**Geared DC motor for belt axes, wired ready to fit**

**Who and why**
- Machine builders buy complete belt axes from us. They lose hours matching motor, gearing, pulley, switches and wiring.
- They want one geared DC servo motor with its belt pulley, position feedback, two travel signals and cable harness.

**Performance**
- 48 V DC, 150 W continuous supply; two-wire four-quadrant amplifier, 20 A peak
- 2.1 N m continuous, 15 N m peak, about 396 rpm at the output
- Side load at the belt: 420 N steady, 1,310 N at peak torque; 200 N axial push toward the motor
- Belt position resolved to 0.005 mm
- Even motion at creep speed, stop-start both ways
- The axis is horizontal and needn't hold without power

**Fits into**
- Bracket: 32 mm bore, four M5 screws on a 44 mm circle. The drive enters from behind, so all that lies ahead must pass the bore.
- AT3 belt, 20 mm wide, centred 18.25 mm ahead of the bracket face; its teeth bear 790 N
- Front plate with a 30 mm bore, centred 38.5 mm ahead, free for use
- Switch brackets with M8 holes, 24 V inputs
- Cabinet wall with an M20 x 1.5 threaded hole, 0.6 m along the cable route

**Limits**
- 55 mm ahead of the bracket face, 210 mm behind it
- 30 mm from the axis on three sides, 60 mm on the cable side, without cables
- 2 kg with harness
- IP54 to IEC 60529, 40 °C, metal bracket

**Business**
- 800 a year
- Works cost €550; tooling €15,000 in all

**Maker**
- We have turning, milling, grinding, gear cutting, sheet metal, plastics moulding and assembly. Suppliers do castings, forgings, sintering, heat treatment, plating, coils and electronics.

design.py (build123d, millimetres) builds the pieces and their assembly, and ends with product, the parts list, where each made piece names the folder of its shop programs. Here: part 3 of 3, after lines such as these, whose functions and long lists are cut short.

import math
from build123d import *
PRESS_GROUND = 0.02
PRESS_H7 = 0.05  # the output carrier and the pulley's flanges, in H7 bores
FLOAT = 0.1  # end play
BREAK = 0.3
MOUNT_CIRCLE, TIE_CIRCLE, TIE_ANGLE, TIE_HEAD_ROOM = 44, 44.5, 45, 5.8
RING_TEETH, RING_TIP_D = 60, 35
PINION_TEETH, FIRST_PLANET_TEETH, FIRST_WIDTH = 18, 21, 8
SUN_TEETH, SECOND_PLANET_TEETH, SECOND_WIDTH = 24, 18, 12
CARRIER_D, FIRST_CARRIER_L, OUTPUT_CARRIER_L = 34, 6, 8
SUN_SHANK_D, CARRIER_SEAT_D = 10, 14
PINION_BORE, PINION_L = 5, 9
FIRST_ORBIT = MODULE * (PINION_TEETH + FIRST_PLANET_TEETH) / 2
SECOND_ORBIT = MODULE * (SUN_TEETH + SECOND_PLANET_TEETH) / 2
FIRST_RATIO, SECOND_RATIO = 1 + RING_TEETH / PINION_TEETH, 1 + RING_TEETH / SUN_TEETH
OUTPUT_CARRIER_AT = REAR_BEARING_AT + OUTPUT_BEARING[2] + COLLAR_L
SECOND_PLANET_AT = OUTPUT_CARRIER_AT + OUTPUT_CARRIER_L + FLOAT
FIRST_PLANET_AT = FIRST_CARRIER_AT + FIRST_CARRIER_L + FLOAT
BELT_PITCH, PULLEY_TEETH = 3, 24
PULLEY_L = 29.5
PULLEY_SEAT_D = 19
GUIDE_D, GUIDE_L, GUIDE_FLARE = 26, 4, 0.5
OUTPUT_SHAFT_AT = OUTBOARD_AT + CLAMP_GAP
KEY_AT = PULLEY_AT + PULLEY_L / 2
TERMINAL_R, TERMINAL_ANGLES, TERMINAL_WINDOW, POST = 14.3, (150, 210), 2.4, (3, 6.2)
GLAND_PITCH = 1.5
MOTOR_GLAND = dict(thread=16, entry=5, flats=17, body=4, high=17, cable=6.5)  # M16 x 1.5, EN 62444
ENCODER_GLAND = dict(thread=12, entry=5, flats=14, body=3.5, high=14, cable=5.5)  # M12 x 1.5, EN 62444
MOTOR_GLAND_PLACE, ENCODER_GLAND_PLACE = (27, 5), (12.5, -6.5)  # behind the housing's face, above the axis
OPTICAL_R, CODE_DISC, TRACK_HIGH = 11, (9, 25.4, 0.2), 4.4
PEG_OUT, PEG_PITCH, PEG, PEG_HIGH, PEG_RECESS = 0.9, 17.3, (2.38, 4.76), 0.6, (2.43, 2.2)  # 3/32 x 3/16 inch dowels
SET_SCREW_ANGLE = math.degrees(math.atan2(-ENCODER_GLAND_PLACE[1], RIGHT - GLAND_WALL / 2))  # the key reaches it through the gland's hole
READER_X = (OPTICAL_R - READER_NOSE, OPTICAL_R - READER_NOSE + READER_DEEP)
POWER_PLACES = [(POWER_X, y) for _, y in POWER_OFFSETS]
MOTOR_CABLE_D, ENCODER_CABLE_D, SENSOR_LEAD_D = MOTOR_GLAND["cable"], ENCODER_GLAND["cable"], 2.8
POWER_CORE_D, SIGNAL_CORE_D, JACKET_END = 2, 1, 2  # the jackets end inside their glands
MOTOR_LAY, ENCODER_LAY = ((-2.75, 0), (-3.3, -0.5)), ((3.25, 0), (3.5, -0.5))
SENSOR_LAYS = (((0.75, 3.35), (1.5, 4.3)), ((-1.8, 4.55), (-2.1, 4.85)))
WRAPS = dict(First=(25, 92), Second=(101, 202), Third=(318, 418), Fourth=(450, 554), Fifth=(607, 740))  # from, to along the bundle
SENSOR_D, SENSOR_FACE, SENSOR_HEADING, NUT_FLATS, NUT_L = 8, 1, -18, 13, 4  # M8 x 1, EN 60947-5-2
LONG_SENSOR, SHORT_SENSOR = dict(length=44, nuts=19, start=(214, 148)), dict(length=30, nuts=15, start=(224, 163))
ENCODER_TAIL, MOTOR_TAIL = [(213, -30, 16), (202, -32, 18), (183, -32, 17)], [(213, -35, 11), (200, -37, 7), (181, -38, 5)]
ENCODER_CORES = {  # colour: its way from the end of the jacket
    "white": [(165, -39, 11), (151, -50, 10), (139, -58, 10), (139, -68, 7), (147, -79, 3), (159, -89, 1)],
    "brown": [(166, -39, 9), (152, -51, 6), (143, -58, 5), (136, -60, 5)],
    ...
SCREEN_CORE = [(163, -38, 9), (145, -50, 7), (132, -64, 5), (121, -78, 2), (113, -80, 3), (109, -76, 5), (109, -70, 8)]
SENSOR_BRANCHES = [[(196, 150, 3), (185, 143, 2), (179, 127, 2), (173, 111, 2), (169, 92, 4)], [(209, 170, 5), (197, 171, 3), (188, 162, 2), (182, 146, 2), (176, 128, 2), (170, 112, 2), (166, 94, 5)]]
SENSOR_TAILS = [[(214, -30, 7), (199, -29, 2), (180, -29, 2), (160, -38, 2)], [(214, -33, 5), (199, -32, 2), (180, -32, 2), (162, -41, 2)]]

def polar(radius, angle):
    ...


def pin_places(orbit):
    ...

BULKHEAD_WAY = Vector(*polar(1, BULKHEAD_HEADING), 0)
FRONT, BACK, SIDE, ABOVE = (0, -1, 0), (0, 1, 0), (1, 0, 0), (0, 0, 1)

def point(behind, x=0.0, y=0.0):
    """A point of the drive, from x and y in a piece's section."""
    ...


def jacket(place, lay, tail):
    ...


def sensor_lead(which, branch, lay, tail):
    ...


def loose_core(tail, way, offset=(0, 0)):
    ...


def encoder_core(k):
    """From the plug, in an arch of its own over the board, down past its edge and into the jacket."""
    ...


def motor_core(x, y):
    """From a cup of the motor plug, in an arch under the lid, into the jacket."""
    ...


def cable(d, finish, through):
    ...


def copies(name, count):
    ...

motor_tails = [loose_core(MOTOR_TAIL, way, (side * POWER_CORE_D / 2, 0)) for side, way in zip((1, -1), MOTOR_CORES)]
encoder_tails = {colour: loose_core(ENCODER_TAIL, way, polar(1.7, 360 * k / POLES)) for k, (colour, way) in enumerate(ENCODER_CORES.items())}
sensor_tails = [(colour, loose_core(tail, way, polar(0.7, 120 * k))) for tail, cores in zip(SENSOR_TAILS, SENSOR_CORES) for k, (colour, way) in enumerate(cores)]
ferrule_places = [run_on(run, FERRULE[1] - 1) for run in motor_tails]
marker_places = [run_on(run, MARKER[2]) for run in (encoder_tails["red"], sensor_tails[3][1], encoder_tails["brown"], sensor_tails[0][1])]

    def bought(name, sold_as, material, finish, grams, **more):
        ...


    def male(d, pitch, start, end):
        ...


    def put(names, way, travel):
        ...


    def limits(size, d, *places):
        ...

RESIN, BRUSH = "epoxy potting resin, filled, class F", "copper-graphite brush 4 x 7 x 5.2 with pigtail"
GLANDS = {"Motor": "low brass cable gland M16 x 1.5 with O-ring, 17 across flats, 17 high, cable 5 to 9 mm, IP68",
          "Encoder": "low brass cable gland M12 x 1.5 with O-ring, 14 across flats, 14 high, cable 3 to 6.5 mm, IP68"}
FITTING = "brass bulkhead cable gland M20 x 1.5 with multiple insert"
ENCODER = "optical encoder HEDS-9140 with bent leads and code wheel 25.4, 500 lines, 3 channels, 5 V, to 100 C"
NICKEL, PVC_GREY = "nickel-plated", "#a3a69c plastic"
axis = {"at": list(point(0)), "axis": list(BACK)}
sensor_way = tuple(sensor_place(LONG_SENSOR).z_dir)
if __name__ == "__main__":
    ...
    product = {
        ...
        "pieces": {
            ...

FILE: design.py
            **bought("Wave washer", "wave spring washer for bearing 626, 18.6 x 15.3 x 0.25, 25 N", "spring steel", "bright steel", 0.2, flexible=True),
            **bought("Lid seal", "O-ring 44 x 1.5, NBR 70", "rubber NBR", "black rubber", 0.3),
            **bought("Heat sign", "adhesive warning label, hot surface, ISO 7010 W017, triangle of 25 side, polyester, to 120 C", "PET", "yellow plastic", 0.1, flexible=True),
            **bought("Output shim", "shim ring 12 x 18 x 1.5, steel, DIN 988", "steel strip, cold rolled", "steel", 1.7),
            **bought("Pulley shim", "shim ring 10 x 16 x 1, steel, DIN 988", "steel strip, cold rolled", "steel", 1),
            **bought("Motor shim", "shim ring 6 x 12 x 0.5, steel, DIN 988", "steel strip, cold rolled", "steel", 0.3),
            **bought("Ring dowel", "hardened dowel pin 3 m6 x 8, steel, ISO 8734", "hardened steel, 60 HRC", "ground steel", 0.4),
            **bought("Housing dowel", "hardened dowel pin 3 m6 x 10, steel, ISO 8734", "hardened steel, 60 HRC", "ground steel", 0.6),
            **bought("Reader dowel", "hardened dowel pin 3/32 x 3/16 inch, steel, ASME B18.8.2", "hardened steel, 60 HRC", "ground steel", 0.2),
            **bought("Timing pin", "grooved pin 2 x 6, half-length grooves, steel, ISO 8745", "mild steel", "zinc steel", 0.15),
            **bought("First planet pin", "ceramic dowel pin 4 x 14, zirconia, ground", "zirconia ceramic", "white", 1.1),
            **bought("Second planet pin", "ceramic dowel pin 5 x 20, zirconia, ground", "zirconia ceramic", "white", 2.4),
            **bought("Stator magnet", "motor magnet NdFeB N38SH, ring 24 x 12 x 40, magnetised across, slot at the north pole", "neodymium", "nickel", 101),
            **bought("Rotor winding", "coreless motor winding 28.8 x 24.8 x 52, 13 x 23 turns of 0.425, 48 V, 150 W, class F", "copper, self-bonding", "copper", 54),  # from a coil winder: the shop has no such machine
            **bought("Commutator", "commutator 12 x 8 x 11.5, 13 bars with taps", "copper on phenolic", "copper", 5),
            **bought("Rotor potting", RESIN, "epoxy resin", "#8a6a3a plastic", 1),
            **bought("Terminal potting", RESIN, "epoxy resin", "#8a6a3a plastic", 0.1),
            **bought("Brush", BRUSH, "copper-graphite", "#4a3a32 plastic", 0.7),
            **bought("Brush pigtail", BRUSH, "copper rope", "copper", 0.05, flexible=True),
            **bought("Terminal sleeve", "glass-fibre insulating sleeving 3 x 4, 7 long, acrylic-coated, class F", "glass fibre", "white plastic", 0.1),
            **bought("Motor socket", "XT30 board socket XT30UPB-M, 2 poles, keyed, 15 A, 30 A peak", "brass in PA66", "yellow plastic", 1),
            **bought("Motor plug", "XT30 plug XT30U-F, 2 poles, keyed, 15 A, 30 A peak", "brass in PA66", "yellow plastic", 1),
            **bought("Code disc", ENCODER, "nickel", "nickel", 0.8),
            **bought("Optical reader", ENCODER, "PC", "black plastic", 5),
            **bought("Board socket", "JST PH socket B8B-PH-K, 8 poles, keyed", "PA66", "white plastic", 0.4),
            **bought("Encoder plug", "JST PH plug PHR-8, 8 poles, keyed", "PA66", "white plastic", 0.4),
            **bought("Motor gland body", GLANDS["Motor"], "brass", NICKEL, 14, threads=male(MOTOR_GLAND["thread"], GLAND_PITCH, 0, -MOTOR_GLAND["entry"])),
            **bought("Motor gland seal", GLANDS["Motor"], "rubber", "black", 1),
            **bought("Motor gland nut", GLANDS["Motor"], "brass", NICKEL, 9),
            **bought("Encoder gland body", GLANDS["Encoder"], "brass", NICKEL, 8, threads=male(ENCODER_GLAND["thread"], GLAND_PITCH, 0, -ENCODER_GLAND["entry"])),
            **bought("Encoder gland seal", GLANDS["Encoder"], "rubber", "black", 0.4),
            **bought("Encoder gland nut", GLANDS["Encoder"], "brass", NICKEL, 5),
            **bought("Bulkhead body", FITTING, "brass", NICKEL, 42),
            **bought("Bulkhead seal ring", FITTING, "rubber", "black rubber", 0.8),
            **bought("Bulkhead insert", FITTING, "rubber", "black rubber", 2),
            **bought("Bulkhead nut", FITTING, "brass", NICKEL, 27),
            **bought("Home sensor", "inductive proximity switch M8 x 1 x 44, PNP, 10 to 30 V, 1.5 mm", "brass", NICKEL, 11, threads=male(SENSOR_D, 1, 0, LONG_SENSOR["length"] - SENSOR_FACE)),
            **bought("Limit sensor", "inductive proximity switch M8 x 1 x 30, PNP, 10 to 30 V, 1.5 mm", "brass", NICKEL, 8, threads=male(SENSOR_D, 1, 0, SHORT_SENSOR["length"] - SENSOR_FACE)),
            "Sensor nut": {"bought": "ISO4035 M8x1", "finish": NICKEL},
            **bought("Sensor washer", "toothed lock washer DIN 6797 J 8.4, 15 x 0.8", "spring steel", NICKEL, 0.7),
            **{f"{name} wrap": {"bought": f"spiral wrap 12 mm, {end - start} long", "material": "HDPE", "finish": "#3a3b38 plastic", "grams": round((end - start) / 40, 1), "flexible": True} for name, (start, end) in WRAPS.items()},
            **bought("Cable tie", "cable tie 2.5 x 100, nylon, 80 N", "pa66", "black plastic", 0.3, flexible=True),
            **bought("Encoder sleeve", "heat-shrink sleeve 9.5 / 4.8", "polyolefin", "#3a3b38 plastic", 0.2, flexible=True),
            **bought("Motor sleeve", "heat-shrink sleeve 12.7 / 6.4", "polyolefin", "#3a3b38 plastic", 0.3, flexible=True),
            **bought("Sensor flag", "cable flag label 13 x 80", "PET", "#d8dad6 plastic", 0.2, flexible=True),
            **bought("Encoder flag", "cable flag label 11 x 60", "PET", "white plastic", 0.1, flexible=True),
            **bought("Motor flag", "cable flag label 10 x 40", "PET", "white plastic", 0.1, flexible=True),
            **bought("Ferrule", "wire end ferrule DIN 46228-4, 1 mm2 x 6, red", "tinned copper in PP", "#b02a20 plastic", 0.1),
            **bought("Red marker", "wire marker sleeve 1 x 2.6 x 10, red", "PVC", "#b02a20 plastic", 0.1),
            **bought("Orange marker", "wire marker sleeve 1 x 2.6 x 10, orange", "PVC", "#d9822b plastic", 0.1),
        },
        "bodies": {
            "frame": ["Front flange-1"],
            "output": ["Output shaft-1", *copies("Output bearing inner ring", 2), "Bearing spacer-1", "Output shim-1", "Output carrier-1", *copies("Second planet pin", 3),
                       "Key-1", "Pulley-1", *copies("Pulley flange", 2), "Pulley shim-1", "Outboard bearing inner ring-1", "End washer-1", "End screw-1"],
            "first carrier": ["First carrier-1", "Sun gear-1", *copies("First planet pin", 3), "Stage washer-1"],  # the washer is trapped, and free to turn
            "rotor": ["Motor shaft-1", "Motor pinion-1", "Rotor winding-1", "Winding disc-1", "Commutator-1", "Rotor potting-1", *copies("Motor bearing inner ring", 2), *copies("Motor shim", 2),
                      *copies("Motor circlip", 2), "Disc hub-1", "Set screw-1", "Code disc-1"],
            **{f"{stage.lower()} planet {k}": [f"{stage} planet-{k}"] for stage in ("First", "Second") for k in (1, 2, 3)},
        },
        "joins": [  # every screw is set with medium-strength threadlocker, and the ring's spigots and the motor's front face with liquid sealant; neither is listed
            *[[pin, "Ring gear-1", "press"] for pin in copies("Ring dowel", 2)],
            *[[f"Output bearing outer ring-{k}", "Front flange-1", "press"] for k in (1, 2)],
            *[[f"Output bearing inner ring-{k}", "Output shaft-1", "press"] for k in (1, 2)],
            ["Output carrier-1", "Output shaft-1", "press"],
            *[[pin, "Output carrier-1", "press"] for pin in copies("Second planet pin", 3)],
            ["Sun gear-1", "First carrier-1", "press"],
            *[[pin, "First carrier-1", "press"] for pin in copies("First planet pin", 3)],
            *[[flange, "Pulley-1", "press"] for flange in copies("Pulley flange", 2)],
            ["Outboard bearing inner ring-1", "Output shaft-1", "press"],
            ["Motor pinion-1", "Motor shaft-1", "press"],
            ["Winding disc-1", "Motor shaft-1", "overmould"],
            ["Commutator-1", "Motor shaft-1", "press"],
            ["Rotor winding-1", "Winding disc-1", "glue"],  # the motor's bonds are of class F epoxy, for 155 C
            ["Commutator-1", "Rotor winding-1", "solder"],
            *[["Rotor potting-1", piece, "glue"] for piece in ("Winding disc-1", "Rotor winding-1")],
            *[[f"Motor bearing inner ring-{k}", "Motor shaft-1", "press"] for k in (1, 2)],
            *[[pin, "Motor flange-1", "press"] for pin in copies("Timing pin", 2)],
            ["Brush cap-1", "Brush cover-1", "glue"],
            *[[f"{first}-{k}", f"{second}-{k}", how] for k in (1, 2) for first, second, how in (
                ("Brush spring", "Brush", "press"), ("Brush pigtail", "Brush terminal", "solder"), ("Terminal potting", "Brush terminal", "glue"), ("Terminal sleeve", "Terminal potting", "glue"))],
            ["Magnet sleeve-1", "Motor flange-1", "press"],
            ["Stator magnet-1", "Magnet sleeve-1", "glue"],
            *[["Motor tube-1", plug, "crimp"] for plug in ("Motor flange-1", "Rear shield-1")],  # pressed on, and rolled in when the motor is shut
            *[[pin, "Housing-1", "press"] for pin in ("Housing dowel-1", *copies("Reader dowel", 2))],
            ["Code disc-1", "Disc hub-1", "glue"],
            *[[part, "Encoder board-1", "solder"] for part in ("Optical reader-1", "Board socket-1", "Motor socket-1", *copies("Brush terminal", 2))],
            ["Encoder plug-1", "Board socket-1", "press"],  # spring contacts hold both plugs, and they pull off by hand
            ["Motor plug-1", "Motor socket-1", "press"],
            ["Heat sign-1", "Housing-1", "glue"],
            ["Sensor flag-1", "Limit sensor-1", "glue"],
            ["Motor flag-1", "Motor sleeve-1", "glue"],
        ],

        "tolerances": {  # seats that hold by their grip alone
            "Output shaft": limits("js6", CARRIER_SEAT_D + PRESS_H7, OUTPUT_CARRIER_AT + OUTPUT_CARRIER_L / 2 - OUTPUT_SHAFT_AT),
            "Output carrier": limits("H7", CARRIER_SEAT_D, OUTPUT_CARRIER_L / 2),
            "Motor shaft": limits("js6", PINION_BORE + PRESS_GROUND, PINION_L / 2),
            "Motor pinion": limits("H6", PINION_BORE, PINION_L / 2),
            "Pulley": limits("js7", PULLEY_SEAT_D + PRESS_H7, GUIDE_L / 2, PULLEY_L - GUIDE_L / 2),
            "Pulley flange": limits("H7", PULLEY_SEAT_D, GUIDE_L / 2),
        },
        "joints": [
            {"name": "output", "type": "hinge", "on": "frame", "moves": "output", **axis},
            {"name": "first carrier", "type": "hinge", "on": "frame", "moves": "first carrier", **axis},  # it has no bearing: it floats, centred by its planets
            {"name": "rotor", "type": "hinge", "on": "frame", "moves": "rotor", **axis},
            *[{"name": f"{stage} planet {k + 1}", "type": "hinge", "on": on, "moves": f"{stage} planet {k + 1}", "at": list(point(behind, *place)), "axis": list(BACK)}
              for stage, on, orbit, behind in (("second", "output", SECOND_ORBIT, SECOND_PLANET_AT), ("first", "first carrier", FIRST_ORBIT, FIRST_PLANET_AT))
              for k, place in enumerate(pin_places(orbit))],
        ],
        "couples": [
            *[{"follows": f"second planet {k}", "drive": "output", "ratio": -RING_TEETH / SECOND_PLANET_TEETH, "between": [f"Second planet-{k}", "Ring gear-1"], "planet": True} for k in (1, 2, 3)],
            {"follows": "first carrier", "drive": "output", "ratio": SECOND_RATIO, "between": ["Sun gear-1", "Second planet-1"], "planet": True},
            *[{"follows": f"first planet {k}", "drive": "first carrier", "ratio": -RING_TEETH / FIRST_PLANET_TEETH, "between": [f"First planet-{k}", "Ring gear-1"], "planet": True} for k in (1, 2, 3)],
            {"follows": "rotor", "drive": "first carrier", "ratio": FIRST_RATIO, "between": ["Motor pinion-1", "First planet-1"], "planet": True},
        ],
        "drives": [{"joint": "output", "by": ["Stator magnet-1", "Rotor winding-1"], "rated": 2.1, "peak": 15, "speed": 2376, "brake": False}],
        "tools": [{"on": "Pulley-1", "at": list(point(KEY_AT, BELT_PITCH * PULLEY_TEETH / math.tau)), "payload_kg": 18}],
        "carries": [{"on": ["Pulley-1"], "newtons": 420}],
        "cables": [  # cores are drawn only outside their jackets
            cable(MOTOR_CABLE_D, PVC_GREY, jacket(MOTOR_GLAND_PLACE, MOTOR_LAY, MOTOR_TAIL)),
            cable(ENCODER_CABLE_D, PVC_GREY, jacket(ENCODER_GLAND_PLACE, ENCODER_LAY, ENCODER_TAIL)),
            *[cable(SENSOR_LEAD_D, "black rubber", sensor_lead(*way)) for way in zip((LONG_SENSOR, SHORT_SENSOR), SENSOR_BRANCHES, SENSOR_LAYS, SENSOR_TAILS)],
            *[cable(POWER_CORE_D, "black plastic", run) for run in (*[motor_core(*place) for place in POWER_PLACES], *motor_tails)],
            *[cable(SIGNAL_CORE_D, f"{colour} plastic", encoder_core(k)) for k, colour in enumerate(ENCODER_CORES)],
            *[cable(SIGNAL_CORE_D, f"{colour} plastic", run) for colour, run in (*encoder_tails.items(), *sensor_tails)],
            cable(SIGNAL_CORE_D, "#9ab84a plastic", loose_core(ENCODER_TAIL, SCREEN_CORE)),
        ],
        "order": [
            # The winding cures against the disc's shoulder, in a sleeve that centres its free end on the shaft within 0.02.
            # Then, on the shaft's journals, the commutator is skimmed to 0.01 and the rotor is balanced to G2.5 in two planes: by 2 mm holes between the taps
            # into the disc's rim, and by resin inside the winding's free end. These differ from rotor to rotor and aren't drawn
            {"group": "rotor", "steps": [{"put": ["Motor shaft-1"]}, put("Winding disc-1", BACK, 45), put("Rotor winding-1", FRONT, 80), put("Commutator-1", BACK, 40),
                                         {"put": ["Rotor potting-1"], "in_place": "poured"}]},
            *[{"group": f"brush {k}", "steps": [{"put": [f"Brush-{k}", f"Brush pigtail-{k}"]}, put(f"Brush spring-{k}", (0, 0, -side), 5), put(f"Brush terminal-{k}", point(0, *polar(1, angle)) - point(0), 5)]}
              for k, side, angle in zip((1, 2), (1, -1), TERMINAL_ANGLES)],
            # The hold-back wires go in through the cap, and are drawn out once the holder is in the tube.
            {"group": "brush holder", "steps": [{"put": ["Brush cover-1"]}, put("@brush 1", BACK, 10), put("@brush 2", BACK, 10), put("Brush cap-1", BACK, 30)]},
            {"group": "code wheel", "steps": [{"put": ["Disc hub-1"]}, put("Code disc-1", FRONT, 5)]},
            {"group": "board", "steps": [{"put": ["Encoder board-1"]}, put(["Board socket-1", "Motor socket-1"], BACK, 8)]},
            {"group": "lid", "steps": [{"put": ["Lid-1"]}, put("Lid seal-1", FRONT, 5)]},
            {"group": "housing", "steps": [{"put": ["Housing-1"]}, put(["Housing dowel-1", *copies("Reader dowel", 2)], FRONT, 10)]},
            {"group": "motor", "steps": [
                {"put": ["Motor flange-1"]}, put(copies("Timing pin", 2), BACK, 10), put("Magnet sleeve-1", BACK, 10), put("Stator magnet-1", BACK, 45),
                put("Motor tube-1", BACK, 60), put("@rotor", BACK, 95), put(["Motor bearing outer ring-1", "Motor bearing inner ring-1"], FRONT, 25),
                put("Motor shim-1", FRONT, 20), put("Motor circlip-1", FRONT, 20),
                put("Motor pinion-1", FRONT, 12),  # while the motor's back is open: the shaft's rear shoulder stands on a hollow anvil, the stator in a sprung nest
                put("@brush holder", BACK, 40), put("Rear shield-1", BACK, 40),
                {"put": copies("Terminal potting", 2), "in_place": "poured"}, put(copies("Terminal sleeve", 2), BACK, 25),
                put("Wave washer-1", BACK, 25), put(["Motor bearing outer ring-2", "Motor bearing inner ring-2"], BACK, 25),
                put("Motor shim-2", BACK, 20), put("Motor circlip-2", BACK, 20),
                put("Rear flange-1", FRONT, 25), put(copies("Motor screw", 4), FRONT, 35)]},
            {"group": "output", "steps": [{"put": ["Output carrier-1"]}, put(copies("Second planet pin", 3), BACK, 12), put("Output shaft-1", FRONT, 12)]},
            {"group": "first carrier", "steps": [{"put": ["First carrier-1"]}, put(copies("First planet pin", 3), BACK, 10), put("Sun gear-1", FRONT, 10)]},
            {"group": "ring", "steps": [{"put": ["Ring gear-1"]}, put("Ring dowel-1", FRONT, 8), put("Ring dowel-2", BACK, 20)]},
            {"group": "pulley", "steps": [{"put": ["Pulley-1"]}, put("Pulley flange-1", FRONT, 8), put("Pulley flange-2", BACK, 8)]},
            {"put": ["Front flange-1"]},
            put(["Output bearing outer ring-1", "Output bearing inner ring-1"], BACK, 28), put("Bore circlip-1", BACK, 20), put("Bearing spacer-1", BACK, 20),
            put(["Output bearing outer ring-2", "Output bearing inner ring-2"], BACK, 16), put("@output", BACK, 70),
            # The shaft's rear end stands on the anvil while the pulley and the outboard bearing go on.
            put("Output shim-1", FRONT, 45), put("Key-1", ABOVE, 25), put("@pulley", FRONT, 45), put("Pulley shim-1", FRONT, 12),  # the pulley goes on warm
            put(["Outboard bearing inner ring-1", "Outboard bearing outer ring-1", "Outboard bearing seals-1"], FRONT, 12), put("End washer-1", FRONT, 5), put("End screw-1", FRONT, 15),
            put("@ring", BACK, 25), put(copies("Second planet", 3), BACK, 30), put("Stage washer-1", BACK, 20), put("@first carrier", BACK, 30),
            put(copies("First planet", 3), BACK, 12), put("Input washer-1", BACK, 5), put("@motor", BACK, 20), put(copies("Tie screw", 4), FRONT, 50),
            put("Motor gasket-1", BACK, 25), put("@housing", BACK, 25), put(copies("Housing screw", 4), BACK, 50),
            put("@code wheel", BACK, 40), put("Set screw-1", (math.cos(math.radians(SET_SCREW_ANGLE)), 0, -math.sin(math.radians(SET_SCREW_ANGLE))), 35),
            {"put": ["Optical reader-1"], "path": [[0, PEG_HIGH + FLOAT / 2, 0], [CODE_DISC[1] / 2 - READER_X[0] + BREAK, 0, 0], [0, 40, 0]]},
            put("@board", BACK, 30), put(copies("Reader screw", 2), BACK, 45),  # the reader's leads and both terminals are then soldered from above
            *[put(f"{gland} gland {part}-1", SIDE, 25) for gland in ("Encoder", "Motor") for part in ("body", "seal", "nut")],
            put("Encoder plug-1", BACK, 25), put("Motor plug-1", BACK, 25),  # the cables go through the glands first, and then get their contacts
            put("@lid", BACK, 10), put(copies("Lid screw", 4), BACK, 45), put("Heat sign-1", ABOVE, 20),
            put(["Home sensor-1", "Limit sensor-1"], ABOVE, 20), put(["Sensor nut-1", "Sensor nut-3"], sensor_way, 30), put(copies("Sensor washer", 2), sensor_way, 30), put(["Sensor nut-2", "Sensor nut-4"], sensor_way, 30),
            *[put(f"Bulkhead {part}-1", -BULKHEAD_WAY, 30) for part in ("body", "insert", "seal ring", "nut")],  # slid on over the tails
            *[{"put": [f"{name} wrap-1"], "in_place": "wound"} for name in WRAPS],
            {"put": copies("Cable tie", 2), "in_place": "tied"},
            {"put": ["Encoder sleeve-1", "Motor sleeve-1"], "in_place": "threaded"},
            {"put": ["Sensor flag-1", "Encoder flag-1", "Motor flag-1"], "in_place": "wound"},  # folded round and stuck to themselves
            *[put(name, place.z_dir, 12) for name, place in zip(copies("Ferrule", 2) + copies("Red marker", 2) + copies("Orange marker", 2), ferrule_places + marker_places)],  # crimped or pushed onto their cores
        ],
        "show": [{"move": {"output": 360}, "seconds": 2.5}, {"move": {"output": 180}, "seconds": 1.5}, {"move": {"output": 0}, "seconds": 2}],
        "stands": False,
        "mounted": ["Front flange-1", "Outboard bearing outer ring-1"],
        "part_of": "belt axis of a machine",
        "spec": {"grams": 1700, "volts": 48, "watts": 150, "ip": 54,
                 "mates": [["Front flange-1", f"PCD {MOUNT_CIRCLE}"]],
                 "loads": [{"joint": "output", "newton_metres": 15}, {"on": "Output shaft-1", "newtons": 200, "way": list(BACK)},
                           {"on": "Pulley-1", "newtons": 1310, "way": list(SIDE), "at": list(point(KEY_AT))}]},  # the pull at the peak torque, shared with the outboard bearing
    }
